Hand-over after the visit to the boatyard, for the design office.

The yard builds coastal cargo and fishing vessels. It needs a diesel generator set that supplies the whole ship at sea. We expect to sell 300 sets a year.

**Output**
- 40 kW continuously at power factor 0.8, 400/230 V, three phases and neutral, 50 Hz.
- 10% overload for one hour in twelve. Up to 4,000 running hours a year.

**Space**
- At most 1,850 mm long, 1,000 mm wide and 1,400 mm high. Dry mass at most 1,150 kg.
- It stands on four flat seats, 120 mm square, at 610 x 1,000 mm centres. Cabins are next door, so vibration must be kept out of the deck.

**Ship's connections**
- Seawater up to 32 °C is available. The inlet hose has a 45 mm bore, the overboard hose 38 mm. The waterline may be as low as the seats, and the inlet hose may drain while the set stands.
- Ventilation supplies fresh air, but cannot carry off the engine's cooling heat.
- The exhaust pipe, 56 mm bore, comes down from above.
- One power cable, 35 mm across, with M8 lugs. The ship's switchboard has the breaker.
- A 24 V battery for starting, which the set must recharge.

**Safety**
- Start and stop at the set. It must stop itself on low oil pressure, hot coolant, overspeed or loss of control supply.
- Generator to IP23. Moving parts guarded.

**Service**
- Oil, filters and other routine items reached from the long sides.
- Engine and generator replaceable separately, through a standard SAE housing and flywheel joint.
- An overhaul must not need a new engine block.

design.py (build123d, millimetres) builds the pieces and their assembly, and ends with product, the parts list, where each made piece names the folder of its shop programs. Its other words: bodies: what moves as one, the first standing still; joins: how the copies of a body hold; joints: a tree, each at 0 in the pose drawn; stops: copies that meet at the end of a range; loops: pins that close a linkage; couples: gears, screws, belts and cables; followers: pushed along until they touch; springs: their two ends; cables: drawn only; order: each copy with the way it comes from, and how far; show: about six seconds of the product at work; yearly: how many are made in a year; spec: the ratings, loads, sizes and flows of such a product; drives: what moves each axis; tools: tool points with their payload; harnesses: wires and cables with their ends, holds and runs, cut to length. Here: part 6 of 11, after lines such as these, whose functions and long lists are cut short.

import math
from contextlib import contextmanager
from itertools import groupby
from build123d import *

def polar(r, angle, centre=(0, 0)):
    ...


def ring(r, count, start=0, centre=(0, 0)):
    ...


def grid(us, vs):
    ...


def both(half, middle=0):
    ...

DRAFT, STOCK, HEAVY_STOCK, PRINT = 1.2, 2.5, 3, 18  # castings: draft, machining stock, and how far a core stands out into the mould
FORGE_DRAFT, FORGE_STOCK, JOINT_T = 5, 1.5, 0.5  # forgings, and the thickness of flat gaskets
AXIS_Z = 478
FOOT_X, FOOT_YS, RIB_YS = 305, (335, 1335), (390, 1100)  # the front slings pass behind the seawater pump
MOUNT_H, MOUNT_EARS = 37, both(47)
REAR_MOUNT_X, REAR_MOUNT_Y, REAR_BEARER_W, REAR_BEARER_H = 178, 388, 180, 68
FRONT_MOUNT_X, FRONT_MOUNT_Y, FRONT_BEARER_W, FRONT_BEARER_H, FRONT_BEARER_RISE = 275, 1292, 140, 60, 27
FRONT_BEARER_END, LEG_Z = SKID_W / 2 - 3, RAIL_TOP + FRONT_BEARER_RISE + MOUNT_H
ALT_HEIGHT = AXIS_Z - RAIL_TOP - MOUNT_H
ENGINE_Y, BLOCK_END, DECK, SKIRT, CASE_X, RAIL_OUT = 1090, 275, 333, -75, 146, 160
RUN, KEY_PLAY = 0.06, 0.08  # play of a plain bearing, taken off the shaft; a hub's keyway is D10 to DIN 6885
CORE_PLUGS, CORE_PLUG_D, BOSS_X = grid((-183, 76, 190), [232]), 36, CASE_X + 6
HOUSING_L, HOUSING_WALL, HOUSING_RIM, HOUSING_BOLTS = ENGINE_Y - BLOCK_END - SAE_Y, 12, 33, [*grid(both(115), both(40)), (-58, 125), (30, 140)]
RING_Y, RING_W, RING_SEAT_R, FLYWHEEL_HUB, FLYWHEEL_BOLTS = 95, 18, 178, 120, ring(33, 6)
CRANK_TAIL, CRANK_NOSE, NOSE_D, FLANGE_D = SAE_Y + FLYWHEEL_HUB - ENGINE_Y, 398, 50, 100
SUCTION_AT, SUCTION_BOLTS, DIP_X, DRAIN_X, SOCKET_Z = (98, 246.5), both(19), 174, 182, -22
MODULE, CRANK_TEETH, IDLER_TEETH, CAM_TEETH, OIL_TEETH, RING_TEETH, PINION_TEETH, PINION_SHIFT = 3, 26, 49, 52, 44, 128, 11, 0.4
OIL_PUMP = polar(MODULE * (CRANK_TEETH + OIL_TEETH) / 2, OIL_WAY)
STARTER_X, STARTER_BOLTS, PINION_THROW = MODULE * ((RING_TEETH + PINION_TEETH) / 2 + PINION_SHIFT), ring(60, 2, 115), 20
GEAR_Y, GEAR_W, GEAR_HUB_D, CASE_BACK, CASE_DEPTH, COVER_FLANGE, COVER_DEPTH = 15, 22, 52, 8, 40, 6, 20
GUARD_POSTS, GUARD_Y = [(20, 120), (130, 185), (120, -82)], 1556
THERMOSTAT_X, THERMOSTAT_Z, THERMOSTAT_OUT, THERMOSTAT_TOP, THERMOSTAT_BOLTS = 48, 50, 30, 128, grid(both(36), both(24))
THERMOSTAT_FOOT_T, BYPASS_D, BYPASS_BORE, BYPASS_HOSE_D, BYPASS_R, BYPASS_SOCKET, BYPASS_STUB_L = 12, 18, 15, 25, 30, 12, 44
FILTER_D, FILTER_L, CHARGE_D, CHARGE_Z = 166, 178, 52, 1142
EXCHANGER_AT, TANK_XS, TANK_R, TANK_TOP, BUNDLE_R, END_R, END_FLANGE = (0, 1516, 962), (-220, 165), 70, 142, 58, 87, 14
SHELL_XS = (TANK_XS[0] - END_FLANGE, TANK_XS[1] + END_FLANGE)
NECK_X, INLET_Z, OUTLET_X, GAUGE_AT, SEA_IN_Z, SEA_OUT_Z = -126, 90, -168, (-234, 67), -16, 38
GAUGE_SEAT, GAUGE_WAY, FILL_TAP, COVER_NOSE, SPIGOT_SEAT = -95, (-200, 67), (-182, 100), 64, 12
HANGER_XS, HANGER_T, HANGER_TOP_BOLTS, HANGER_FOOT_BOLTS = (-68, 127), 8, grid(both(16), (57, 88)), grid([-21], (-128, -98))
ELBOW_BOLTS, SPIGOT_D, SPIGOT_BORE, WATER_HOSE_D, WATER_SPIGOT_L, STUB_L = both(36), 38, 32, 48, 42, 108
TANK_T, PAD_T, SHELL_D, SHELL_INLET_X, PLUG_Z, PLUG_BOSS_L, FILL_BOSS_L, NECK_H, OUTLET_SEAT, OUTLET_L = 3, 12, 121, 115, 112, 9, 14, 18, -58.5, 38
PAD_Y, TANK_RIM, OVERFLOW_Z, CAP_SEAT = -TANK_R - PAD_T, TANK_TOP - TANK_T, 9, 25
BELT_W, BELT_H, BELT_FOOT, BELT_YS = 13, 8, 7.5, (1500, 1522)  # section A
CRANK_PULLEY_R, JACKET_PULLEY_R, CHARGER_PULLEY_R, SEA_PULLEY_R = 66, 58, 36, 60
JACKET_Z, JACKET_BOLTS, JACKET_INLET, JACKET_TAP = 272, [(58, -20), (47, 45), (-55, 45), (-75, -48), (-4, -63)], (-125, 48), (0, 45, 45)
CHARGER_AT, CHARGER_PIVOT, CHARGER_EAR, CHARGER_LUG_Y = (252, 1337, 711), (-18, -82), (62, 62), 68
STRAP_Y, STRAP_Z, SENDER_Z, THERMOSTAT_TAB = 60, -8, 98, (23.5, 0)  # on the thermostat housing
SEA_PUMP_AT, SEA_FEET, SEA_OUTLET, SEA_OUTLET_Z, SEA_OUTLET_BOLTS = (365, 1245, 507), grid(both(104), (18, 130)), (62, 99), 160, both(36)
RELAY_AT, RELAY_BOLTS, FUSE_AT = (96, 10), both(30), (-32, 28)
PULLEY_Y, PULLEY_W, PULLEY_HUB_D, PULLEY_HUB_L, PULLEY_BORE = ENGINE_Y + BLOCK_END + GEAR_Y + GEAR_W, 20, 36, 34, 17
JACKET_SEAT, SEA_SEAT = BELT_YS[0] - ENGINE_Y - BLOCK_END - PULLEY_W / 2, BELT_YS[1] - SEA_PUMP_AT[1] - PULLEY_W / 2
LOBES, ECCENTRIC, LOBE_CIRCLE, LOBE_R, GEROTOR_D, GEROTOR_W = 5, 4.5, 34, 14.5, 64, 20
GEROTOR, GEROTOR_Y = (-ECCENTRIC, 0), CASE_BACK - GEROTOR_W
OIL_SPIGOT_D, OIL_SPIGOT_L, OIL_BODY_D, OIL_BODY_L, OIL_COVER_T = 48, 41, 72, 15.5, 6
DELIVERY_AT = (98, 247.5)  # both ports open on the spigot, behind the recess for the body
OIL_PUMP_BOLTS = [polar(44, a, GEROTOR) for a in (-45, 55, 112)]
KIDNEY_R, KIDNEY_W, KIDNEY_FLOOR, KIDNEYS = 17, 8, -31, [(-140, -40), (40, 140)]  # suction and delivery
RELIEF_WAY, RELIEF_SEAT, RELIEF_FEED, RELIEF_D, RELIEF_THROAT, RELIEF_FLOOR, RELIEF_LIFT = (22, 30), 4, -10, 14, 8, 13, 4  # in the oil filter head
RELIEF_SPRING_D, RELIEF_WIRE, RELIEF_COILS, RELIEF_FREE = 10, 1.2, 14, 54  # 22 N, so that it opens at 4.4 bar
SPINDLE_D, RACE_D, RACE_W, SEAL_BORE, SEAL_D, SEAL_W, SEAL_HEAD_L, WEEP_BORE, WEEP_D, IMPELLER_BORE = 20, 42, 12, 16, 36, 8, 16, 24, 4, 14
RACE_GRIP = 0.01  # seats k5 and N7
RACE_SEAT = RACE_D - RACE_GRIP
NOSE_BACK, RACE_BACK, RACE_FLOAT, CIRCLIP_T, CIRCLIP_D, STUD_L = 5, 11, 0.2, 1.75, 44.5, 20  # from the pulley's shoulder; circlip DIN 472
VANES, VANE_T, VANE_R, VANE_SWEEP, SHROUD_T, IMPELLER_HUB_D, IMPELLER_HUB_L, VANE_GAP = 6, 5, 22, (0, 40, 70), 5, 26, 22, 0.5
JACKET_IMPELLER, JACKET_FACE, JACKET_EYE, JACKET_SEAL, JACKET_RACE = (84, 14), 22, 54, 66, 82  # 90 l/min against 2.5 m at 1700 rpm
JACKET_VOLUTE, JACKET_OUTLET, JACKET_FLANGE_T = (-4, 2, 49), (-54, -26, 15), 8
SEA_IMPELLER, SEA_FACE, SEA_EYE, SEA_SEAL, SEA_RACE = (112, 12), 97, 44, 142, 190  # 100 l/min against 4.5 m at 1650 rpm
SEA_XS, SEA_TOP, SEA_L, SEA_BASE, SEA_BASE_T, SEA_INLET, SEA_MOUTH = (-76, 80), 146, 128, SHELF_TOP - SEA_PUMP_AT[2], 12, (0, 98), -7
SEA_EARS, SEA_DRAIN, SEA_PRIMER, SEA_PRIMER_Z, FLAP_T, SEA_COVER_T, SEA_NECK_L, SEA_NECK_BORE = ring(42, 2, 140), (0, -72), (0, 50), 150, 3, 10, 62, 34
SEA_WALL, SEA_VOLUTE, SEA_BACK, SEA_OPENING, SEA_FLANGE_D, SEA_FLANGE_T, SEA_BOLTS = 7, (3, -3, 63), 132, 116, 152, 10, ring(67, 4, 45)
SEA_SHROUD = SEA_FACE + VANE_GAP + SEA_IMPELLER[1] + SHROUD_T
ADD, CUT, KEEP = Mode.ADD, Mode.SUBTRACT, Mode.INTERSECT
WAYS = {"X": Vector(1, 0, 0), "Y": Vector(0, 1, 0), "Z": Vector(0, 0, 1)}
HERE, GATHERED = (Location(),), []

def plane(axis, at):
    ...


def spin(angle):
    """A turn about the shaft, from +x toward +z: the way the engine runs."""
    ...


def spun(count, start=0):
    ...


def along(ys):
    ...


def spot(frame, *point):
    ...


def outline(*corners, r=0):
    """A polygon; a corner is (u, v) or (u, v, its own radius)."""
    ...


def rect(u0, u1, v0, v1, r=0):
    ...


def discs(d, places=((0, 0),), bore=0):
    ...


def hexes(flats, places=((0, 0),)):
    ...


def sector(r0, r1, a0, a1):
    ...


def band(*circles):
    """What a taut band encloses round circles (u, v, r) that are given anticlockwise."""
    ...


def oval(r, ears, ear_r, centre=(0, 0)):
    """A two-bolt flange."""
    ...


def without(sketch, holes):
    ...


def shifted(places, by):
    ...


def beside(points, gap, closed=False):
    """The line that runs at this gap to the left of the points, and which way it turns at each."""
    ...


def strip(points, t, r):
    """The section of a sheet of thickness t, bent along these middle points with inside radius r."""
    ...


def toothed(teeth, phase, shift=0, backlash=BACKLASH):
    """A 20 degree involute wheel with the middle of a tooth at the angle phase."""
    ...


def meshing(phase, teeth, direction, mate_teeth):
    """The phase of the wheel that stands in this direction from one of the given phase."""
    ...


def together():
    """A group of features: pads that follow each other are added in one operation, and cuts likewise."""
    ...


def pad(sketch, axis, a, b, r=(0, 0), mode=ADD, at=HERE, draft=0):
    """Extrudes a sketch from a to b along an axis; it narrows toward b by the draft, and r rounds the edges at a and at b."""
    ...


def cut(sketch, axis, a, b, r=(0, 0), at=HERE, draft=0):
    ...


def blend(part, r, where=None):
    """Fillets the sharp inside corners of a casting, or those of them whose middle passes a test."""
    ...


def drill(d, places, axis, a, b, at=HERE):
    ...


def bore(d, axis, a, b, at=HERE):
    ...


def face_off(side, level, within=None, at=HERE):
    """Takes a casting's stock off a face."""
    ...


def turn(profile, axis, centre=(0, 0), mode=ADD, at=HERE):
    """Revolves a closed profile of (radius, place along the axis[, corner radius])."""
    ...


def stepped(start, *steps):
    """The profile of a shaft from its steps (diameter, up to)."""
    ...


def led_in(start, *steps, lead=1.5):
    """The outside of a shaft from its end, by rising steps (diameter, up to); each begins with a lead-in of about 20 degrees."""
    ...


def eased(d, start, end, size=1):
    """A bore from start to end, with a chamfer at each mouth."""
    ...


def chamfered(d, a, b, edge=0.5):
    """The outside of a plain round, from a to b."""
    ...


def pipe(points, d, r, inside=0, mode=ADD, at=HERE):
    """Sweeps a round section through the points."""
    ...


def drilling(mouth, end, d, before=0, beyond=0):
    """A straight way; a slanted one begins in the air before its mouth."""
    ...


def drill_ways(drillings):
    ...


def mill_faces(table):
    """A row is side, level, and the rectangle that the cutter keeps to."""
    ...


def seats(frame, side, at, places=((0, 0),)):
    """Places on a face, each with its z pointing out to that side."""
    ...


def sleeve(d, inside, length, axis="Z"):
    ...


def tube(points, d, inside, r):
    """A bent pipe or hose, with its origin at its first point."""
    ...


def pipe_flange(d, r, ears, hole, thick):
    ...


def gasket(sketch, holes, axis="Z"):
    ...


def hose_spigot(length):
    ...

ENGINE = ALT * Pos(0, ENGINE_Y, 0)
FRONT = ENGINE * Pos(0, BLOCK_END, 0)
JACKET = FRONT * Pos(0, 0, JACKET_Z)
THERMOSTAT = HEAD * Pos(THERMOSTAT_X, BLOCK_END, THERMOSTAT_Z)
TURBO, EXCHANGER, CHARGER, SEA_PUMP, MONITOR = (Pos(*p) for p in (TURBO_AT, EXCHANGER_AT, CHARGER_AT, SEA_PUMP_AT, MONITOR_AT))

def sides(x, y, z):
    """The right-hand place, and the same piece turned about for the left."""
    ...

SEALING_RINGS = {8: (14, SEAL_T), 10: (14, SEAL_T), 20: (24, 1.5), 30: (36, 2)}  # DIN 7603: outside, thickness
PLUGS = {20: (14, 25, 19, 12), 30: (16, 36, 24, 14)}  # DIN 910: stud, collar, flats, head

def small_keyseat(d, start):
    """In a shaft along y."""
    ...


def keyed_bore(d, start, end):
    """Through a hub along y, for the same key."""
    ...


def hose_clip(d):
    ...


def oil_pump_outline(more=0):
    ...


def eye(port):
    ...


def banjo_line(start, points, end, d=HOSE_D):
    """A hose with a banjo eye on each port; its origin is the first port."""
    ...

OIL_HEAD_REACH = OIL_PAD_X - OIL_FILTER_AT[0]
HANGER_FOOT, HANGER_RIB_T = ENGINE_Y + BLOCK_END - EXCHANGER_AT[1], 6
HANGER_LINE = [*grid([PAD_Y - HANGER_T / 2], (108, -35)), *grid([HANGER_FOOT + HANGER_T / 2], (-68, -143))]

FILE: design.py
def hanger_rib(line, share):
    """Stiffens one bend of a hanger; it runs along the leg with which the line begins, and over this share of the slope."""
    end, bend, slope = (Vector(p[:2]) for p in beside(line, -HANGER_T / 2)[:3])
    leg, on = (end - bend).normalized(), (slope - bend).normalized()
    tip, toe = end - leg * 5, bend + (slope - bend) * share
    corners = [tip, bend + leg * 8, bend + on * 8, toe, tip + Vector(-leg.Y, leg.X) * 4]
    with BuildPart() as part:
        pad(outline(*((p.X, p.Y) for p in corners)), "X", *both(HANGER_RIB_T / 2))
    return part.part


def make_upper_hanger_rib():
    return hanger_rib(HANGER_LINE, 0.4)


def make_lower_hanger_rib():
    return hanger_rib(HANGER_LINE[::-1], 0.8)


def water_flange():
    return oval(29, grid(ELBOW_BOLTS, [0]), 10)


COLUMN, COLUMN_FOOT, SENDER_SEAT = [(0, THERMOSTAT_OUT)], -35, 32


def thermostat_foot():
    return rect(*both(THERMOSTAT_BOLTS[-1][0] + 9), *both(THERMOSTAT_BOLTS[-1][1] + 9), 9)


def thermostat_core():
    with BuildPart() as part:
        pad(discs(40, COLUMN), "Z", -19, THERMOSTAT_TOP + PRINT, r=(4, 0))
        pad(discs(34), "Y", -PRINT, THERMOSTAT_OUT)
    return part.part


def rough_thermostat_housing():
    with BuildPart() as part:
        pad(thermostat_foot(), "Y", JOINT_T - STOCK, THERMOSTAT_FOOT_T)
        pad(discs(46), "Y", 0, THERMOSTAT_OUT)
        pad(discs(52, COLUMN), "Z", -26, THERMOSTAT_TOP, r=(8, 0))
        blend(part, 2)
        with together():
            pad(discs(BYPASS_D + 10, COLUMN), "Z", COLUMN_FOOT - STOCK, 0)
            pad(water_flange(), "Z", THERMOSTAT_TOP - 14, THERMOSTAT_TOP + STOCK, at=along([THERMOSTAT_OUT]))
            pad(discs(24, [(THERMOSTAT_OUT, SENDER_Z)]), "X", 0, SENDER_SEAT)
            pad(discs(19, [(0, STRAP_Z)]), "Y", STRAP_Y - 19, STRAP_Y)
        blend(part, 2, lambda p: p.Z > SENDER_Z + 13)
        add(thermostat_core(), mode=CUT)
        pad(discs(18, [(0, STRAP_Z)]), "Y", STRAP_Y - 20, STRAP_Y, r=(4, 0))
    return part.part


def make_thermostat_housing():
    with BuildPart() as part:
        add(rough_thermostat_housing())
        with together():
            face_off("-Y", JOINT_T)
            face_off("+Z", THERMOSTAT_TOP)
            face_off("-Z", COLUMN_FOOT)
            cut(discs(48, COLUMN) + discs(6, shifted(COLUMN, THERMOSTAT_TAB)), "Z", THERMOSTAT_TOP - 2, THERMOSTAT_TOP)
            drill(9, THERMOSTAT_BOLTS, "Y", 0, THERMOSTAT_FOOT_T)
            drill(8, grid(ELBOW_BOLTS, [THERMOSTAT_OUT]), "Z", THERMOSTAT_TOP - 14, THERMOSTAT_TOP)
            drill(8, [(0, STRAP_Z)], "Y", STRAP_Y - 12, STRAP_Y)
            drill(BYPASS_D + 0.1, COLUMN, "Z", COLUMN_FOOT, -19)
            drill(12, [(THERMOSTAT_OUT, SENDER_Z)], "X", 0, SENDER_SEAT)
    return part.part


def make_thermostat_gasket():
    return gasket(thermostat_foot(), discs(35) + discs(9, THERMOSTAT_BOLTS), "Y")


THERMOSTAT_LIFT, BYPASS_DISC = 8, -32.5


def make_thermostat():
    floor = -20 - THERMOSTAT_LIFT
    with BuildPart() as part:
        pad(discs(47.8, bore=26) + discs(5.8, [THERMOSTAT_TAB]), "Z", -2, 0)
        pad(strip([(-16, -1), (-9, 15), (9, 15), (16, -1)], 1.5, 2) + strip([(-17, -1), (-17, floor - 0.75), (17, floor - 0.75), (17, -1)], 1.5, 2), "X", -4, 4)
        pad(discs(4 - RUN), "Z", -14, 15)
        bore(4 + RUN, "Z", floor - 2, floor)
        drill(2, [(-17.5, 0)], "Z", -2, 0)  # lets the air out of the head as it is filled
    return part.part


def make_thermostat_valve():  # as it opens to the exchanger, its lower disc shuts the bypass
    with BuildPart() as part:
        turn(stepped(BYPASS_DISC, (BYPASS_D, BYPASS_DISC + 1.5), (4, -20), (12, -3.5), (29, -2), (10, 4)), "Z")
        bore(4, "Z", -15, 4)
    return part.part


WATER_ELBOW = THERMOSTAT * Pos(0, THERMOSTAT_OUT, THERMOSTAT_TOP)
_, ELBOW_REACH, ELBOW_RISE = spot(EXCHANGER, THERMOSTAT_X, PAD_Y, INLET_Z) - WATER_ELBOW.position


def water_elbow_core():
    with BuildPart() as part:
        pipe([(0, 0, -PRINT), (0, 0, ELBOW_RISE), (0, ELBOW_REACH + PRINT, ELBOW_RISE)], 40, 30)
    return part.part


def rough_water_elbow():
    with BuildPart() as part:
        pipe([(0, 0, 0), (0, 0, ELBOW_RISE), (0, ELBOW_REACH, ELBOW_RISE)], 52, 30)
        pad(water_flange(), "Z", JOINT_T - STOCK, 8)
        pad(water_flange(), "Y", ELBOW_REACH - 8, ELBOW_REACH - JOINT_T + STOCK, at=[Pos(0, 0, ELBOW_RISE)])
        blend(part, 2, lambda p: p.Z < 9)
        add(water_elbow_core(), mode=CUT)
    return part.part


def make_water_elbow():
    with BuildPart() as part:
        add(rough_water_elbow())
        face_off("-Z", JOINT_T)
        face_off("+Y", ELBOW_REACH - JOINT_T)
        drill(9, grid(ELBOW_BOLTS, [0]), "Z", 0, 8)
        drill(9, grid(ELBOW_BOLTS, [ELBOW_RISE]), "Y", ELBOW_REACH - 8, ELBOW_REACH)
    return part.part


def make_elbow_gasket():  # it fits the seawater pump's outlet too
    return gasket(water_flange(), discs(41) + discs(11, grid(ELBOW_BOLTS, [0])))


JACKET_MOUTH = spot(JACKET, JACKET_INLET[0] + 30, JACKET_INLET[1], 0)
RETURN_START, SEA_START = spot(EXCHANGER, OUTLET_X, 0, -TANK_R - 3), spot(SEA_PUMP, *SEA_OUTLET, SEA_OUTLET_Z + 78)
SEA_END, OVERFLOW_START = spot(EXCHANGER, SHELL_XS[1] + COVER_NOSE + 4, 0, SEA_IN_Z), spot(EXCHANGER, NECK_X - 27, 0, TANK_TOP + OVERFLOW_Z)
RETURN_PATH = [RETURN_START, RETURN_START - (0, 0, 46), (-228, 1478, 800), JACKET_MOUTH - (105, 0, 0), JACKET_MOUTH]
SEA_PATH = [SEA_START, SEA_START + (0, 0, 58), (415, 1440, 860), SEA_END + (82, 0, 0), SEA_END]
OVERFLOW_PATH = [OVERFLOW_START, OVERFLOW_START - (62, 0, 0), (-256, 1490, 1108), (-300, 1455, 1030), (-320, 1445, 860), (-326, 1445, 680), (-338, 1445, 608)]


def make_return_hose():
    return tube(RETURN_PATH, WATER_HOSE_D, SPIGOT_D, 40)


def make_seawater_hose():
    return tube(SEA_PATH, WATER_HOSE_D, SPIGOT_D, 50)


FILL_PORT, JACKET_PORT = seats(EXCHANGER, "-Y", -TANK_R - FILL_BOSS_L, [FILL_TAP])[0], JACKET * Pos(*JACKET_TAP)
JACKET_TAPS = [Pos(*JACKET_TAP), spin(-90) * Pos(*JACKET_TAP)]
# While the thermostat is shut, the coolant rises to its wax element and goes down a standpipe back to the pump
BYPASS_MOUTH, BYPASS_STUB = spot(WATER_ELBOW, 0, 0, BYPASS_DISC - THERMOSTAT_LIFT - 0.1), JACKET * JACKET_TAPS[1] * Pos(0, 0, -BYPASS_SOCKET)
STANDPIPE_PATH = [BYPASS_MOUTH, BYPASS_MOUTH + (0, 0, -156), BYPASS_MOUTH + (60, 0, -156)]
BYPASS_PATH = [*(STANDPIPE_PATH[-1] + (x, 0, 0) for x in (-24, 26)), *(spot(BYPASS_STUB, 0, 0, z) for z in (101, BYPASS_STUB_L - 24))]


def make_fill_hose():
    return banjo_line(FILL_PORT, [eye(FILL_PORT) + (8, 0, -30), (-180, 1420, 985), (-215, 1405, 880), (-150, 1398, 806), eye(JACKET_PORT) - (60, 0, 0)], JACKET_PORT)


def make_standpipe():
    return tube(STANDPIPE_PATH, BYPASS_D, BYPASS_BORE, BYPASS_R)


def make_bypass_stub():
    return sleeve(BYPASS_D, BYPASS_BORE, BYPASS_STUB_L)


def make_bypass_hose():
    return tube(BYPASS_PATH, BYPASS_HOSE_D, BYPASS_D, 22)


def make_overflow_hose():
    return tube(OVERFLOW_PATH, 14, 8, 90)


def make_seawater_stub():
    return hose_spigot(STUB_L)


def make_seawater_flange():
    return pipe_flange(SPIGOT_D, 30, SEA_OUTLET_BOLTS, 11, 12)


# ======== Belt drives, starter and charger ========


def groove(radius, y, deep=BELT_H + 3):
    foot = BELT_W - (BELT_W - BELT_FOOT) * deep / BELT_H
    return [(radius, y - BELT_W / 2), (radius, y + BELT_W / 2), (radius - deep, y + foot / 2), (radius - deep, y - foot / 2)]


PULLEY_SEAT = ENGINE_Y + CRANK_NOSE + 1 - PULLEY_Y
PULLEY_RIM = (BELT_YS[0] - PULLEY_Y - 24, BELT_YS[1] - PULLEY_Y + PULLEY_W / 2)


def rough_crank_pulley():
    first, last = PULLEY_RIM
    with BuildPart() as part:
        turn([(NOSE_D / 2 - STOCK, -STOCK), (35 + STOCK, -STOCK), (37 + STOCK, first - STOCK, 5), (CRANK_PULLEY_R + STOCK, first - STOCK, 2), (CRANK_PULLEY_R + STOCK + 1.5, last + STOCK),
              (45 - STOCK, last + STOCK), (45 - STOCK, PULLEY_SEAT + STOCK, 4), (NOSE_D / 2 - STOCK, PULLEY_SEAT + STOCK)], "Y")
    return part.part


def make_crank_pulley():
    first, last = PULLEY_RIM
    with BuildPart() as part:
        turn([*led_in(0, (70, 20))[:2], (35, first, 5), (CRANK_PULLEY_R, first), (CRANK_PULLEY_R, last), (45, last), (45, PULLEY_SEAT, 3), (NOSE_D / 2, PULLEY_SEAT), *eased(NOSE_D, PULLEY_SEAT, 0)[2:]], "Y")
        for y in BELT_YS:
            turn(groove(CRANK_PULLEY_R, y - PULLEY_Y), "Y", mode=CUT)
        cut(rect(-7, 7, 0, NOSE_D / 2 + 3.8), "Y", 0, PULLEY_SEAT)
    return part.part


def make_pulley_washer():
    return sleeve(66, 17, 8, "Y")


def pulley_recess(radius):
    """The cast ring between a pulley's hub and its rim."""
    back = -PULLEY_W / 2 - STOCK
    return [(18.5, back), (19, 6 - PULLEY_W / 2, 3), (radius - 17, 6 - PULLEY_W / 2, 3), (radius - 16.5, back)]


def rough_pulley(radius):
    back, front, hub = -PULLEY_W / 2 - STOCK, PULLEY_W / 2 + STOCK, PULLEY_HUB_L - PULLEY_W / 2 + STOCK
    with BuildPart() as part:
        turn([(0, back), *pulley_recess(radius), (radius + STOCK, back), (radius + STOCK + 0.6, front), (PULLEY_HUB_D / 2 + STOCK + 0.5, front, 3), (PULLEY_HUB_D / 2 + STOCK, hub), (0, hub)], "Y")
    return part.part


def pulley(radius):
    back, front, hub = -PULLEY_W / 2, PULLEY_W / 2, PULLEY_HUB_L - PULLEY_W / 2
    with BuildPart() as part:
        turn([(8.5, back), (radius, back), (radius, front), (PULLEY_HUB_D / 2, front, 1), (PULLEY_HUB_D / 2, hub), (8.5, hub)], "Y")
        turn(groove(radius, 0), "Y", mode=CUT)
        turn(pulley_recess(radius), "Y", mode=CUT)
        cut(rect(-2.5, 2.5, 0, 10.8), "Y", back, hub)
    return part.part


def make_jacket_pulley():
    return pulley(JACKET_PULLEY_R)


def make_seawater_pulley():
    return pulley(SEA_PULLEY_R)


def belt(*wheels):
    with BuildPart() as part:
        path = (plane("Y", 0) * band(*wheels)[0]).outer_wire()
        start, ahead = path @ 0, path % 0
        out = ahead.cross(WAYS["Y"])
        out *= math.copysign(1, out.dot(start - Face(path).center()))
        sweep(Plane(start, out, ahead) * outline(*groove(0, 0, BELT_H))[0], path)
    return part.part


def make_charger_belt():
    return belt((0, 0, CRANK_PULLEY_R), (CHARGER_AT[0], CHARGER_AT[2] - AXIS_Z, CHARGER_PULLEY_R), (0, JACKET_Z, JACKET_PULLEY_R))


def make_seawater_belt():
    return belt((0, 0, CRANK_PULLEY_R), (SEA_PUMP_AT[0], SEA_PUMP_AT[2] - AXIS_Z, SEA_PULLEY_R))


CHARGER_STUDS, CHARGER_BLOCK = grid([22], (20, 0, -20)), 68


def make_charger():
    with BuildPart() as part, together():
        turn([(0, 42), (66, 42), (66, 132, 16), (24, 142), (0, 142)], "Y")
        cut(rect(60, 70, -4, 4), "Y", 0, 18, at=[Pos(0, y, 0) * s for y in (46, 104) for s in spun(18, 10)])  # cooling slots
        pad(band((0, 0, 34), (*CHARGER_PIVOT, 13)), "Y", CHARGER_LUG_Y, CHARGER_LUG_Y + 32)
        pad(band((0, 0, 30), (*CHARGER_EAR, 11)), "Y", CHARGER_LUG_Y, CHARGER_LUG_Y + 20)
        drill(10, [CHARGER_PIVOT], "Y", CHARGER_LUG_Y, CHARGER_LUG_Y + 32)
        drill(8, [CHARGER_EAR], "Y", CHARGER_LUG_Y, CHARGER_LUG_Y + 20)
        bore(22, "Y", 60, 142)
    return part.part


def make_charger_cap():
    with BuildPart() as part:
        pad(discs(126), "Y", 0, 42, r=(10, 0))
        drill(13, ring(44, 3, 35), "Y", 0, 4)
        pad(hexes(8, ring(44, 3, 35)), "Y", 0.5, 4)  # its three screws
        pad(rect(12, 32, -30, 30, 4), "X", 50, CHARGER_BLOCK)
        pad(discs(6, CHARGER_STUDS), "X", CHARGER_BLOCK, CHARGER_BLOCK + 12)
    return part.part


def make_charger_rotor():
    middle = BELT_YS[0] - CHARGER_AT[1]
    with BuildPart() as part:
        turn(stepped(60.1, (22 - RUN, middle - PULLEY_W / 2), (2 * CHARGER_PULLEY_R, middle + PULLEY_W / 2)), "Y")
        turn(groove(CHARGER_PULLEY_R, middle), "Y", mode=CUT)
        pad(hexes(22), "Y", middle + PULLEY_W / 2, middle + PULLEY_W / 2 + 9)
    return part.part


STRAP = THERMOSTAT * Pos(0, STRAP_Y, STRAP_Z)


def make_charger_strap():
    x, _, z = spot(CHARGER, CHARGER_EAR[0], 0, CHARGER_EAR[1]) - STRAP.position
    knee, slack, taut = (polar(reach, -25, (x, z)) for reach in (-66, -29, 22))
    with BuildPart() as part:
        pad(strip([(0, 0), (70, -42), knee, taut], 24, 60) + discs(26, [(0, 0), taut]), "Y", 0, 6)
        cut(discs(9) + band((*taut, 4.5), (*slack, 4.5)), "Y", 0, 6)  # a slot, to fit the belt and to take up its stretch
    return part.part


def make_belt_guard():
    """It covers the front of the crank's and the jacket pump's pulleys; those of the charger and the seawater pump are open."""
    left, right, bottom, top, deep = -82, 175, -104, 388, -85
    with BuildPart() as part:
        pad(rect(left + 4, right - 4, bottom + 4, top - 4), "Y", 0, 2)
        pad(strip([(1, top - 20), (1, top - 1), (deep, top - 1)], 2, 2) + strip([(1, bottom + 20), (1, bottom + 1), (deep, bottom + 1)], 2, 2), "X", left + 6, right - 6)
        pad(strip([(right - 20, 1), (right - 1, 1), (right - 1, deep)], 2, 2), "Z", top - 68, top - 6)
        pad(strip([(left + 20, 1), (left + 1, 1), (left + 1, deep)], 2, 2), "Z", bottom + 6, top - 6)
        drill(9, GUARD_POSTS, "Y", 0, 2)
    return part.part


POST_Y = CASE_DEPTH + COVER_DEPTH + 2
POST_L = GUARD_Y - FRONT.position.Y - POST_Y


def make_guard_post():
    with BuildPart() as part:
        pad(hexes(17), "Z", 0, POST_L)
        turn(stepped(-12, (8, -2), (6.2, 0)), "Z")
        bore(8, "Z", POST_L - 20, POST_L)
    return part.part


SOLENOID, SOLENOID_END, SOLENOID_STUDS, SOLENOID_COIL, STARTER_TIES = (10, 71), 188, grid(both(13), [0]), (0, 15), ring(33, 2, 30)


def make_starter():
    with BuildPart() as part:
        turn([(0, -8), (39.98, -8), (39.98, 12), (42, 12), (42, 48), (45, 48), (45, 84), (0, 84)], "Y")
        pad(oval(46, STARTER_BOLTS, 13), "Y", 0, 12)
        pad(discs(5, STARTER_TIES), "Y", 84, 168)  # through bolts draw the end shield onto the yoke
        pad(discs(90), "Y", 168, 212, r=(0, 8))
        pad(discs(30), "Y", 212, 220, r=(0, 3))
        pad(hexes(8, STARTER_TIES), "Y", 212, 217)
        turn(stepped(-8, (28, 14), (12, 60)), "Y", mode=CUT)
        drill(11, STARTER_BOLTS, "Y", 0, 12)
    return part.part


def make_starter_yoke():
    with BuildPart() as part:
        pad(without(discs(88), discs(5.5, STARTER_TIES)), "Y", 84, 168)
        pad(discs(56, [SOLENOID]), "Y", 84, 112)
        pad(discs(48, [(SOLENOID[0], SOLENOID[1] + 2)]), "Y", 50, 84, r=(6, 0))
        pad(hexes(8, ring(14, 2, -45, (SOLENOID[0], SOLENOID[1] + 2))), "Y", 46.5, 52)  # the solenoid's screws
        pad(discs(14, [(116, 0)]), "X", 40, 44.6, at=spun(4, -45))  # pole screws
        cut(rect(109, 123, -0.8, 0.8), "X", 43, 45, at=spun(4, -45))
        pad(sector(43, 44.4, -25, 35), "Y", 98, 154)  # rating plate
    return part.part


def make_starter_solenoid():
    with BuildPart() as part:
        turn(stepped(112, (53, SOLENOID_END - 14), (46, SOLENOID_END)), "Y")
        pad(discs(8, SOLENOID_STUDS), "Y", SOLENOID_END, SOLENOID_END + 18)
        pad(discs(5, [SOLENOID_COIL]), "Y", SOLENOID_END, SOLENOID_END + 10)
    return part.part


PINION_Y = RING_Y + 1 + PINION_THROW - HOUSING_L


def make_starter_armature():
    with BuildPart() as part:
        turn(stepped(PINION_Y - PINION_THROW - 4, (18, PINION_Y - PINION_THROW), (12 - RUN, 10), (24, 13.9), (12 - RUN, 59.9)), "Y")
    return part.part


def make_starter_pinion():
    with BuildPart() as part:
        pad(toothed(PINION_TEETH, meshing(0, RING_TEETH, 0, PINION_TEETH), PINION_SHIFT, 0.3), "Y", PINION_Y, PINION_Y + RING_W)
        pad(discs(26), "Y", PINION_Y + RING_W, 10)
        bore(12, "Y", PINION_Y, 10)
    return part.part


RELAY = ENGINE * Pos(BOSS_X, *RELAY_AT)
RELAY_X, RELAY_TOP = 34, 30
RELAY_STUDS = ring(12, 3, 90, (RELAY_X, 0))


def make_start_relay():
    with BuildPart() as part:
        pad(rect(-37, 37, -10, 10, 4), "X", 0, 2)
        pad(rect(-12, 12, -10, 10), "X", 2, RELAY_X)
        turn([(0, -34), (21, -34, 5), (21, 6), (23, 6), (23, 11), (20, 11), (20, RELAY_TOP, 3), (0, RELAY_TOP)], "Z", (RELAY_X, 0))
        pad(discs(6, RELAY_STUDS), "Z", RELAY_TOP, RELAY_TOP + 16)
        drill(6.6, grid(RELAY_BOLTS, [0]), "X", 0, 2)
    return part.part


FUSE, FUSE_TOP = ENGINE * Pos(BOSS_X, *FUSE_AT), (7, 0, 44)


def make_fuse_holder():
    with BuildPart() as part:
        pad(rect(-8, 8, -8, 14, 6), "X", 0, 3)
        pad(rect(-15, 15, 10, FUSE_TOP[2], 4), "X", 0, 14)
        pad(rect(-13, 13, 14, 30, 4), "X", 14, 26, r=(0, 2))
        bore(6.6, "X", 0, 3)
    return part.part


def make_charge_clip():
    return hose_clip(CHARGE_D + 9)


def make_water_clip():
    return hose_clip(WATER_HOSE_D)


def make_bypass_clip():
    return hose_clip(BYPASS_HOSE_D)


def make_breather_clip():
    return hose_clip(33)


def make_filter_clip():
    return hose_clip(72)


# ======== Oil pump and relief valve ========

OIL_PUMP_PORTS = [drilling((x - OIL_PUMP[0], y - BLOCK_END, side * OIL_SPIGOT_D / 2), (x - OIL_PUMP[0], y - BLOCK_END, side * (KIDNEY_R - 1)), d)
                  for d, (x, y), side in ((15, SUCTION_AT, -1), (11, DELIVERY_AT, 1))]
OIL_SPIGOT_FIT, OIL_SHAFT_YS = OIL_SPIGOT_D - 0.04, (1 - OIL_SPIGOT_L, GEAR_Y + GEAR_W)
OIL_SHAFT_TAIL, OIL_SHAFT_NOSE = (led_in(end, (d, GEROTOR_Y + RUN)) for end, d in zip(OIL_SHAFT_YS, (SEAL_BORE - RUN, PULLEY_BORE + 0.03)))
OIL_KEY_YS = (GEAR_Y + 2, GEROTOR_Y + 2)


def rough_oil_pump_body():
    with BuildPart() as part:
        pad(oil_pump_outline(STOCK + 0.5), "Y", CASE_BACK + STOCK, -STOCK, draft=DRAFT)
        pad(discs(OIL_BODY_D + 2 * STOCK, [GEROTOR]), "Y", 0, -OIL_BODY_L - STOCK, draft=DRAFT)
        pad(discs(OIL_SPIGOT_D + 2 * STOCK + 1), "Y", 0, -OIL_SPIGOT_L - STOCK, draft=DRAFT)
        blend(part, 2)
    return part.part


def make_oil_pump_body():
    with BuildPart() as part:
        pad(oil_pump_outline(), "Y", 0, CASE_BACK)
        pad(discs(OIL_BODY_D, [GEROTOR]), "Y", -OIL_BODY_L, 0)
        turn([(0, -OIL_SPIGOT_L), *chamfered(OIL_SPIGOT_FIT, -OIL_SPIGOT_L, 0, 1), (0, 0)], "Y")
        drill(GEROTOR_D, [GEROTOR], "Y", GEROTOR_Y, CASE_BACK)
        bore(SEAL_BORE, "Y", -OIL_SPIGOT_L, 0)
        for ends in KIDNEYS:
            cut(sector(*both(KIDNEY_W / 2, KIDNEY_R), *ends) + discs(KIDNEY_W, [polar(KIDNEY_R, a) for a in ends]), "Y", KIDNEY_FLOOR, GEROTOR_Y)
        drill_ways(OIL_PUMP_PORTS)
        drill(8.4, OIL_PUMP_BOLTS, "Y", 0, CASE_BACK)
    return part.part


def oil_pump_plate():
    with BuildPart() as part:
        pad(oil_pump_outline(), "Y", 0, OIL_COVER_T)
    return part.part


def make_oil_pump_cover():
    with BuildPart() as part:
        add(oil_pump_plate())
        bore(PULLEY_BORE + 0.1, "Y", 0, OIL_COVER_T)
        with Locations(*seats(Pos(), "+Y", OIL_COVER_T, OIL_PUMP_BOLTS)):
            CounterSinkHole(4.2, 9, counter_sink_angle=90)
    return part.part


def make_inner_rotor():
    """Its flanks are what the outer rotor's lobes leave free as the two roll on each other."""
    flank = []
    for angle in range(0, 360, 3):
        centre, throw = Vector(polar(LOBE_CIRCLE, angle)), Vector(polar(ECCENTRIC, LOBES * angle))
        flank.append(centre + throw - (centre + throw * LOBES).normalized() * (LOBE_R + 2 * RUN))
    with BuildPart() as part:
        pad([Face(Wire([Edge.make_spline(flank, periodic=True)]))], "Y", 0, GEROTOR_W - 2 * RUN)
        keyed_bore(PULLEY_BORE, 0, GEROTOR_W)
    return part.part


def make_outer_rotor():
    lobed = without(discs(2 * (LOBE_CIRCLE - LOBE_R + 2 * ECCENTRIC) + 0.8), discs(2 * LOBE_R, ring(LOBE_CIRCLE, LOBES, 180)))[0]
    with BuildPart() as part:
        pad(discs(GEROTOR_D - 2 * RUN), "Y", 0, GEROTOR_W - 2 * RUN)
        cut([lobed.fillet_2d(3, lobed.vertices())], "Y", 0, GEROTOR_W)
    return part.part


def make_oil_pump_shaft():
    tail, nose = OIL_SHAFT_YS
    with BuildPart() as part:
        turn([(0, tail), *OIL_SHAFT_TAIL, *OIL_SHAFT_NOSE[::-1], (0, nose)], "Y")
        for y in OIL_KEY_YS:
            small_keyseat(PULLEY_BORE, y)
    return part.part


RELIEF_L = OIL_HEAD_REACH - RELIEF_SEAT - RELIEF_LIFT
RELIEF_OUTSIDE = [(RELIEF_THROAT / 2 - 1, -1), (RELIEF_THROAT / 2 + 1, 1), (RELIEF_THROAT / 2 + 1, 9), ((RELIEF_D - RUN) / 2, 11), ((RELIEF_D - RUN) / 2, RELIEF_L)]
RELIEF_INSIDE, RELIEF_CROSS = (3, (6, RELIEF_FLOOR), (RELIEF_SPRING_D + 0.5, RELIEF_L)), (5, 6)
RELIEF_SPRING_L = OIL_HEAD_REACH - RELIEF_SEAT - RELIEF_FLOOR


def make_relief_plunger():
    """Oil that lifts the cone runs through the cross hole and the spring to the crankcase."""
    with BuildPart() as part:
        turn([(0, -1), *RELIEF_OUTSIDE, (0, RELIEF_L)], "Z")
        turn(stepped(*RELIEF_INSIDE), "Z", mode=CUT)
        drill(RELIEF_CROSS[0], [(0, RELIEF_CROSS[1])], "X", *both(RELIEF_D))
    return part.part


def make_relief_spring():
    return sleeve(RELIEF_SPRING_D, RELIEF_SPRING_D - 2 * RELIEF_WIRE, RELIEF_SPRING_L)



JACKET_SHROUD = JACKET_FACE - VANE_GAP - JACKET_IMPELLER[1] - SHROUD_T
JACKET_SHAFT = (JACKET_SHROUD, JACKET_RACE, JACKET_SEAT, 0)  # where impeller, rear bearing and pulley begin, and the stud for the impeller's nut
SEA_SHAFT = (SEA_SHROUD - IMPELLER_HUB_L, SEA_RACE, SEA_SEAT, 15)
SEA_SPIGOT_Y, SEA_RING_Y = SEA_SHROUD + 2.5, SEA_BACK - 6


def spindle_ends(hub, race, seat, stud):
    """The wet and the dry end of a pump's shaft, each from its tip to the collar between the bearings."""
    wet = [(IMPELLER_BORE + 0.03, hub + IMPELLER_HUB_L), (SEAL_BORE, race - 1.5), (SPINDLE_D + RACE_GRIP, race + RACE_W)]
    dry = [(12, seat + PULLEY_HUB_L - 1), (PULLEY_BORE + 0.03, seat), (SPINDLE_D + RACE_GRIP, seat - RACE_BACK - RACE_W)]
    return led_in(hub - stud, *[(10, hub + 1)] * bool(stud), *wet), led_in(seat + PULLEY_HUB_L - 1 + STUD_L, *dry)


def spindle_keys(hub, seat):
    return [(IMPELLER_BORE, hub + 4), (PULLEY_BORE, seat + 2)]


def spindle(hub, race, seat, stud):
    wet, dry = spindle_ends(hub, race, seat, stud)
    with BuildPart() as part:
        turn([(0, wet[0][1]), *wet, (WEEP_BORE / 2, wet[-1][1]), (WEEP_BORE / 2, dry[-1][1]), *dry[::-1], (0, dry[0][1])], "Y")
        for key in spindle_keys(hub, seat):
            small_keyseat(*key)
    return part.part


def make_jacket_pump_shaft():
    return spindle(*JACKET_SHAFT)


def make_seawater_pump_shaft():
    return spindle(*SEA_SHAFT)


def rough_impeller(d, wide, hand):
    """Half open, from the back of its shroud; the vanes lean back from the way it turns."""
    rim, tip = d / 2 + STOCK, d / 2 - VANE_T / 2
    with BuildSketch() as vane:
        SlotArc(Edge.make_three_point_arc(*(polar(VANE_R + (tip - VANE_R) * k / 2, hand * angle) for k, angle in enumerate(VANE_SWEEP))), VANE_T)
    with BuildPart() as part:
        pad(discs(2 * rim), "Y", -STOCK, SHROUD_T, draft=DRAFT)
        pad(vane.sketch.faces(), "Y", SHROUD_T, SHROUD_T + wide + STOCK, at=spun(VANES), draft=DRAFT)
        pad(discs(IMPELLER_HUB_D + 3), "Y", SHROUD_T, IMPELLER_HUB_L + STOCK, draft=DRAFT)
        blend(part, 2)
    return part.part


def impeller_outside(d, wide):
    return [(IMPELLER_HUB_D / 2 - 2, IMPELLER_HUB_L), (IMPELLER_HUB_D / 2, SHROUD_T + wide, 1), (d / 2, SHROUD_T + wide), (d / 2, 0)]


def impeller(d, wide, hand):
    with BuildPart() as part:
        add(rough_impeller(d, wide, hand))
        turn([(0, IMPELLER_HUB_L), *impeller_outside(d, wide), (0, 0)], "Y", mode=KEEP)
        keyed_bore(IMPELLER_BORE, 0, IMPELLER_HUB_L)
    return part.part


def make_jacket_impeller():
    return impeller(*JACKET_IMPELLER, -1)


def make_seawater_impeller():
    return impeller(*SEA_IMPELLER, 1)


def make_pump_inner_ring():
    return sleeve(27, SPINDLE_D, RACE_W)


def make_pump_outer_ring():
    return sleeve(RACE_D, 27.6, RACE_W)


def make_pump_circlip():
    with BuildPart() as part:
        pad(sector(CIRCLIP_D / 2 - 4, CIRCLIP_D / 2, 105, 435), "Y", 0, CIRCLIP_T)
        drill(2.5, [polar(CIRCLIP_D / 2 - 2.3, a) for a in both(22, 90)], "Y", 0, CIRCLIP_T)
    return part.part


def make_seal_seat():
    with BuildPart() as part:
        turn(stepped(-2, (26, 0), (SEAL_D + 0.06, SEAL_W)), "Y")
        bore(SEAL_BORE + 2, "Y", -2, SEAL_W)
    return part.part

def make_seal_head():
    with BuildPart() as part:
        turn(stepped(-SEAL_HEAD_L, (22, 4 - SEAL_HEAD_L), (30, -4), (24, -2)), "Y")
        bore(SEAL_BORE - 0.04, "Y", -SEAL_HEAD_L, 0)
    return part.part


def race_bore(race, seat):
    """From the nose inward; the shoulder touches the outer ring only."""
    return [*eased(RACE_SEAT, seat - NOSE_BACK, race)[:2], (RACE_SEAT / 2, race), (SEAL_D / 2, race), (SEAL_D / 2, race - 2), (WEEP_BORE / 2, race - 2)]


def circlip_groove(seat):
    return seat - RACE_BACK + RACE_FLOAT, seat - RACE_BACK + RACE_FLOAT + CIRCLIP_T + 0.1


def bore_for_spindle(seal, race, seat):
    """Seats of the bearings, the circlip and the seal; what gets past the seal drips out of a weep hole."""
    turn([(0, seat - NOSE_BACK), *race_bore(race, seat), (WEEP_BORE / 2, seal + SEAL_W), (SEAL_D / 2, seal + SEAL_W), (SEAL_D / 2, seal - STOCK), (0, seal - STOCK)], "Y", mode=CUT)
    bore(CIRCLIP_D, "Y", *circlip_groove(seat))
    drill(WEEP_D, [(0, seal + SEAL_W + 3)], "Z", -60, 0)


def jacket_volute(more=0):
    return band(*((x, z, r + more) for x, z, r in (JACKET_VOLUTE, JACKET_OUTLET)))


def jacket_flange():
    right, upper_right, *others = ((*bolt, 10) for bolt in JACKET_BOLTS)
    return band(right, upper_right, (*JACKET_VOLUTE[:2], JACKET_VOLUTE[2] + 8), *others)


def make_jacket_gasket():
    return gasket(jacket_flange(), jacket_volute() + discs(9, JACKET_BOLTS), "Y")


def jacket_pump_core():
    nose, inlet = JACKET_SEAT - NOSE_BACK, [(JACKET_INLET[1], 0)]
    with BuildPart() as part, together():
        pad(jacket_volute(), "Y", -PRINT, JACKET_FACE + 2, r=(0, 4))
        cut(discs(JACKET_IMPELLER[0]), "Y", JACKET_FACE - STOCK, JACKET_SEAL)
        pad(discs(JACKET_EYE), "Y", 0, JACKET_SEAL, r=(0, 3))
        turn(stepped(JACKET_SEAL, (WEEP_BORE - 2 * STOCK, JACKET_RACE + STOCK), (SEAL_D, nose + PRINT)), "Y")
        pad(discs(SPIGOT_D - 10, inlet), "X", JACKET_INLET[0] - PRINT, 0)
    return part.part


def rough_jacket_pump_body():
    face, nose = JOINT_T - STOCK, JACKET_SEAT - NOSE_BACK + STOCK
    with BuildPart() as part:
        pad(jacket_flange(), "Y", face, JACKET_FLANGE_T)
        pad(jacket_volute(6), "Y", face, JACKET_FACE + 8, r=(0, 8))
        blend(part, 2.5)
        turn([(0, 0), (34, 0), (34, JACKET_SEAL + 2, 10), (27, JACKET_SEAL + 12, 6), (27, nose), (0, nose)], "Y")
        pad(discs(SPIGOT_D, [(JACKET_INLET[1], 0)]), "X", JACKET_INLET[0], 0, r=(1.5, 0))
        pad(discs(22), "Z", -JACKET_TAP[2], STOCK, at=JACKET_TAPS)
        add(jacket_pump_core(), mode=CUT)
        blend(part, 2, lambda p: p.Y > JACKET_FACE + 5 and (p.Y < JACKET_FACE + 10 or p.X < -25))
        pad(discs(BYPASS_D + 9), "Z", -BYPASS_SOCKET - 5, STOCK, at=JACKET_TAPS[1:])
    return part.part


def make_jacket_pump_body():
    with BuildPart() as part:
        add(rough_jacket_pump_body())
        with together():
            face_off("-Y", JOINT_T)
            face_off("+Y", JACKET_SEAT - NOSE_BACK)
            face_off("+Z", 0, discs(28), JACKET_TAPS)
            bore(JACKET_IMPELLER[0] + 2, "Y", 0, JACKET_FACE)
            bore_for_spindle(JACKET_SEAL, JACKET_RACE, JACKET_SEAT)
            bore(10, "Z", -25, 0, at=JACKET_TAPS[:1])
            turn(stepped(-25, (BYPASS_BORE, -BYPASS_SOCKET), (BYPASS_D + 0.1, 0)), "Z", mode=CUT, at=JACKET_TAPS[1:])
            drill(9, JACKET_BOLTS, "Y", 0, JACKET_FLANGE_T)
    return part.part


SEA_DUCT = [(SEA_INLET[0], SEA_MOUTH - PRINT, SEA_INLET[1]), (SEA_INLET[0], 46, SEA_INLET[1]), (0, 46, 0), (0, SEA_FACE + 2 * STOCK, 0)]
SEA_PLUGS = [*seats(Pos(), "-Y", SEA_MOUTH, [SEA_DRAIN]), *seats(Pos(), "+Z", SEA_PRIMER_Z, [SEA_PRIMER])]
SEA_OUTLET_HOLES = shifted(grid(SEA_OUTLET_BOLTS, [0]), SEA_OUTLET)
SEA_BORE = [*eased(SEA_OPENING, SEA_BACK, SEA_FACE)[:2], (SEA_OPENING / 2, SEA_FACE), (0, SEA_FACE), (0, SEA_BACK)]


def sea_section(less=0):
    (left, right), foot, top = SEA_XS, SEA_BASE + 6 + less, SEA_TOP - less
    return outline((left + less, foot, 40 - less), (right - less, foot, 55 - less), (right - less, top, 40 - less), (left + less, top, 40 - less))


def sea_volute(more=0):
    """It throws upward into the casing, where the air parts from the water while the pump primes."""
    x, z, r = SEA_VOLUTE
    return discs(2 * (r + more), [(x, z)]) + rect(x + r - 30 - more, x + r - 1 + 3 * more, z + 8, z + r + 14 - more)


def seawater_casing_core():
    with BuildPart() as part, together():
        pad(sea_section(SEA_WALL), "Y", SEA_WALL, SEA_L - SEA_WALL, r=(9, 9))
        pad(discs(SPIGOT_BORE, [SEA_OUTLET]), "Z", 76, SEA_OUTLET_Z + PRINT, r=(8, 0))
        cut(sea_volute(6) + discs(SEA_FLANGE_D), "Y", SEA_SPIGOT_Y - 6, SEA_L)
        cut(sea_volute(6), "Y", SEA_FACE - SEA_WALL, SEA_L)
        pipe(SEA_DUCT, SEA_EYE + 12, 30, mode=CUT)
        pipe(SEA_DUCT, SEA_EYE, 30)
        pad(sea_volute(), "Y", SEA_FACE + STOCK, SEA_SPIGOT_Y)
        pad(discs(SEA_OPENING - 2 * STOCK), "Y", SEA_SPIGOT_Y, SEA_BACK + 2 * PRINT)
        cut(discs(18, shifted(SEA_EARS, SEA_INLET)), "Y", 0, 17, r=(0, 3))
        pad(discs(22), "Z", -20, PRINT, at=SEA_PLUGS)
    return part.part


def rough_seawater_casing():
    deck = SEA_BASE + SEA_BASE_T
    with BuildPart() as part:
        with together():
            pad(sea_section(), "Y", 0, SEA_L, r=(16, 16))
            pad(discs(50, [SEA_OUTLET]), "Z", 30, SEA_OUTLET_Z, r=(20, 0))
            pad(oval(33, SEA_OUTLET_HOLES, 13, SEA_OUTLET), "Z", SEA_OUTLET_Z - 16, SEA_OUTLET_Z + STOCK)
            pad(oval(37, shifted(SEA_EARS, SEA_INLET), 12, SEA_INLET) + discs(42, [SEA_DRAIN]), "Y", SEA_MOUTH - STOCK, 20)
            pad(discs(40, [SEA_PRIMER]), "Z", SEA_TOP - SEA_WALL, SEA_PRIMER_Z + STOCK)
            pad(discs(SEA_FLANGE_D - 1), "Y", SEA_L - 20, SEA_BACK + STOCK)
        blend(part, 3, lambda p: p.Y > SEA_L - 6 and p.Z < 80 or p.Z > SEA_TOP - 1 and p.Y < 72 and p.X < 21)
        pad(rect(-120, 120, 2, 146, 8), "Z", SEA_BASE - STOCK, deck)
        pad(outline((-116, deck), (116, deck), (74, deck + 50), (-72, deck + 50)), "Y", -4, 4, at=along((40, 106)))
        add(seawater_casing_core(), mode=CUT)
        blend(part, 2, lambda p: p.Y < 3 and abs(p.X) < 50 and p.Z > deck + 1)
        blend(part, 3, lambda p: p.Y > 80 and math.hypot(p.X, p.Z) < 30)
    return part.part


def make_seawater_casing():
    with BuildPart() as part:
        add(rough_seawater_casing())
        with together():
            mill_faces([("-Z", SEA_BASE, None), ("+Z", SEA_OUTLET_Z, None), ("-Y", SEA_MOUTH, None), ("+Y", SEA_BACK, both(SEA_FLANGE_D / 2) * 2)])
            face_off("+Z", SEA_PRIMER_Z, discs(44, [SEA_PRIMER]))
            turn(SEA_BORE, "Y", mode=CUT)
            drill(6, [(0, 6 - SEA_IMPELLER[0] / 2)], "Y", SEA_FACE - SEA_WALL, SEA_FACE)  # priming water runs back to the impeller
            drill(8, SEA_BOLTS, "Y", SEA_BACK - 12, SEA_BACK)
            drill(8, shifted(SEA_EARS, SEA_INLET), "Y", SEA_MOUTH, SEA_MOUTH + 18)
            bore(30, "Z", -16, 0, at=SEA_PLUGS)
            drill(10, SEA_OUTLET_HOLES, "Z", SEA_OUTLET_Z - 16, SEA_OUTLET_Z)
            drill(11, SEA_FEET, "Z", SEA_BASE, SEA_BASE + SEA_BASE_T)
    return part.part


SEA_RING_GROOVE = (SEA_OPENING / 2 - 2.4, both(2, SEA_RING_Y))
SEA_SPIGOT = led_in(SEA_SPIGOT_Y, (SEA_OPENING - 0.06, SEA_BACK))


def bearing_housing_core():
    face, nose, mouth = SEA_SPIGOT_Y - STOCK, SEA_SEAT - NOSE_BACK + STOCK, SEA_OPENING - 24
    with BuildPart() as part:
        turn(stepped(face, (mouth, SEA_BACK), (SEA_EYE + 4, SEA_SEAL), (WEEP_BORE - 2 * STOCK, SEA_RACE + STOCK), (SEAL_D, nose)), "Y")
        pad(discs(mouth), "Y", face, face - PRINT, draft=5)
        pad(discs(SEAL_D), "Y", nose, nose + PRINT, draft=5)
    return part.part


def rough_bearing_housing():
    face, back, nose = SEA_SPIGOT_Y - STOCK, SEA_BACK + SEA_FLANGE_T, SEA_SEAT - NOSE_BACK + STOCK
    with BuildPart() as part:
        pad(discs(SEA_FLANGE_D), "Y", SEA_BACK - STOCK, back, draft=DRAFT)
        pad(discs(SEA_OPENING + 2 * STOCK + 1), "Y", SEA_BACK - STOCK, face, draft=DRAFT)
        turn([(0, back), (44, back), (29.5, back + 16, 10), (27, nose), (0, nose)], "Y")
        add(bearing_housing_core(), mode=CUT)
        blend(part, 3)
    return part.part


def make_bearing_housing():
    floor, flanks = SEA_RING_GROOVE
    with BuildPart() as part:
        add(rough_bearing_housing())
        turn([(0, SEA_SPIGOT_Y), *SEA_SPIGOT, (SEA_FLANGE_D, SEA_BACK), (SEA_FLANGE_D, SEA_SEAT - NOSE_BACK), (0, SEA_SEAT - NOSE_BACK)], "Y", mode=KEEP)
        cut(discs(SEA_OPENING, bore=2 * floor), "Y", *flanks)
        bore_for_spindle(SEA_SEAL, SEA_RACE, SEA_SEAT)
        drill(9, SEA_BOLTS, "Y", SEA_BACK, SEA_BACK + SEA_FLANGE_T)
    return part.part


def make_housing_seal():
    with BuildPart() as part:
        Torus(SEA_OPENING / 2 - 1.5, 1.5)
    return part.part


def rough_suction_cover():
    with BuildPart() as part:
        pad(oval(37, SEA_EARS, 12), "Y", STOCK, -SEA_COVER_T, r=(0, 2), draft=DRAFT)
        turn([(0, -SEA_NECK_L), (22.6, -SEA_NECK_L, 2), (23.3, -35, 3), (28, -30, 3), (30, -SEA_COVER_T), (0, -SEA_COVER_T)], "Y")
        blend(part, 3)
        bore(SEA_NECK_BORE, "Y", -SEA_NECK_L, STOCK)
    return part.part


def make_suction_cover():  # spigot for a 45 mm hose
    with BuildPart() as part:
        add(rough_suction_cover())
        face_off("+Y", 0)
        drill(9, SEA_EARS, "Y", -SEA_COVER_T, 0)
    return part.part


def make_flap_valve():
    """The cover's gasket; its tongue shuts the inlet, so that the casing stays full when the set stops."""
    with BuildPart() as part:
        pad(oval(37, SEA_EARS, 12), "Y", 0, FLAP_T)
        cut(sector(SEA_EYE / 2 - 2, SEA_EYE / 2 + 1, 115, 425) + discs(9, SEA_EARS), "Y", 0, FLAP_T)
    return part.part


# ======== The pieces: what they are of, and where their copies stand ========

BLUE, GREY, BLACK, CREAM, PUMP_GREY = "#2b4378 paint", "#aebbd0 paint", "#141416 paint", "#bcc2b4 paint", "#5d6b75 paint"
S235, DC01, IRON, DUCTILE, A356, C45 = "mild steel S235", "steel DC01", "cast iron", "ductile iron", "aluminium A356", "steel C45"
FREE_CUTTING, ALLOY_STEEL, CASE_STEEL, CORE_STEEL, WINDING = "free-cutting steel 11SMnPb30", "alloy steel 42CrMo4", "case-hardening steel 16MnCr5", "electrical steel M400-50A", "copper winding"
G10, GLASS_GREEN, JOINTING, JOINTING_GREEN, HOT_JOINTING = "G10 laminate", "#b9c48a plastic", "aramid paper", "#6f9482 plastic", "stainless steel 304"


def made(material, finish, places, **more):
    return {"material": material, "finish": finish, **more}, places if isinstance(places, list) else [places]


def bought(what, material, finish, grams, places, **more):
    return made(material, finish, places, bought=what, grams=grams, **more)


def fkm_rings(size, places):
    return made("rubber FKM", "black rubber", places, bought="ORING {}x{}".format(*size))


def threads(d, pitch, places, depth, male=False):
    """Threads that run from each place against its z."""
    return [{"male": male, "d": d, "pitch": pitch, "from": p.position, "to": spot(p, 0, 0, -depth)} for p in places]


def at_y(frame, y, centre=(0, 0)):
    return frame * Pos(centre[0], y, centre[1])


def plugged(d, material, finish, grams, places):
    """Screw plugs, each on its sealing ring."""
    raised = [place * Pos(0, 0, SEALING_RINGS[d][1]) for place in places]
    return bought(f"screw plug DIN 910 M{d} x 1.5 with its sealing ring, {material}", material, finish, grams, raised, threads=threads(d, 1.5, HERE, PLUGS[d][0], True))


def clip_on(path, end, screw=(0, 0, 1), back=10):
    """The place of a hose clip near the first (0) or last (-1) end of a hose."""
    tip = Vector(path[end])
    ahead = (Vector(path[1 if end == 0 else -2]) - tip).normalized()
    return Plane(tip + ahead * back, screw, ahead).location


ORIGIN = Pos()
LEGS = sides(FRONT_MOUNT_X, FRONT_MOUNT_Y, LEG_Z)
ALT_FEET = sides(REAR_MOUNT_X, REAR_MOUNT_Y, AXIS_Z - ALT_HEIGHT)
MOUNTS = [foot * Pos(0, 0, -MOUNT_H) for foot in LEGS + ALT_FEET]
SKID_FEET = grid(both(FOOT_X)[::-1], FOOT_YS)
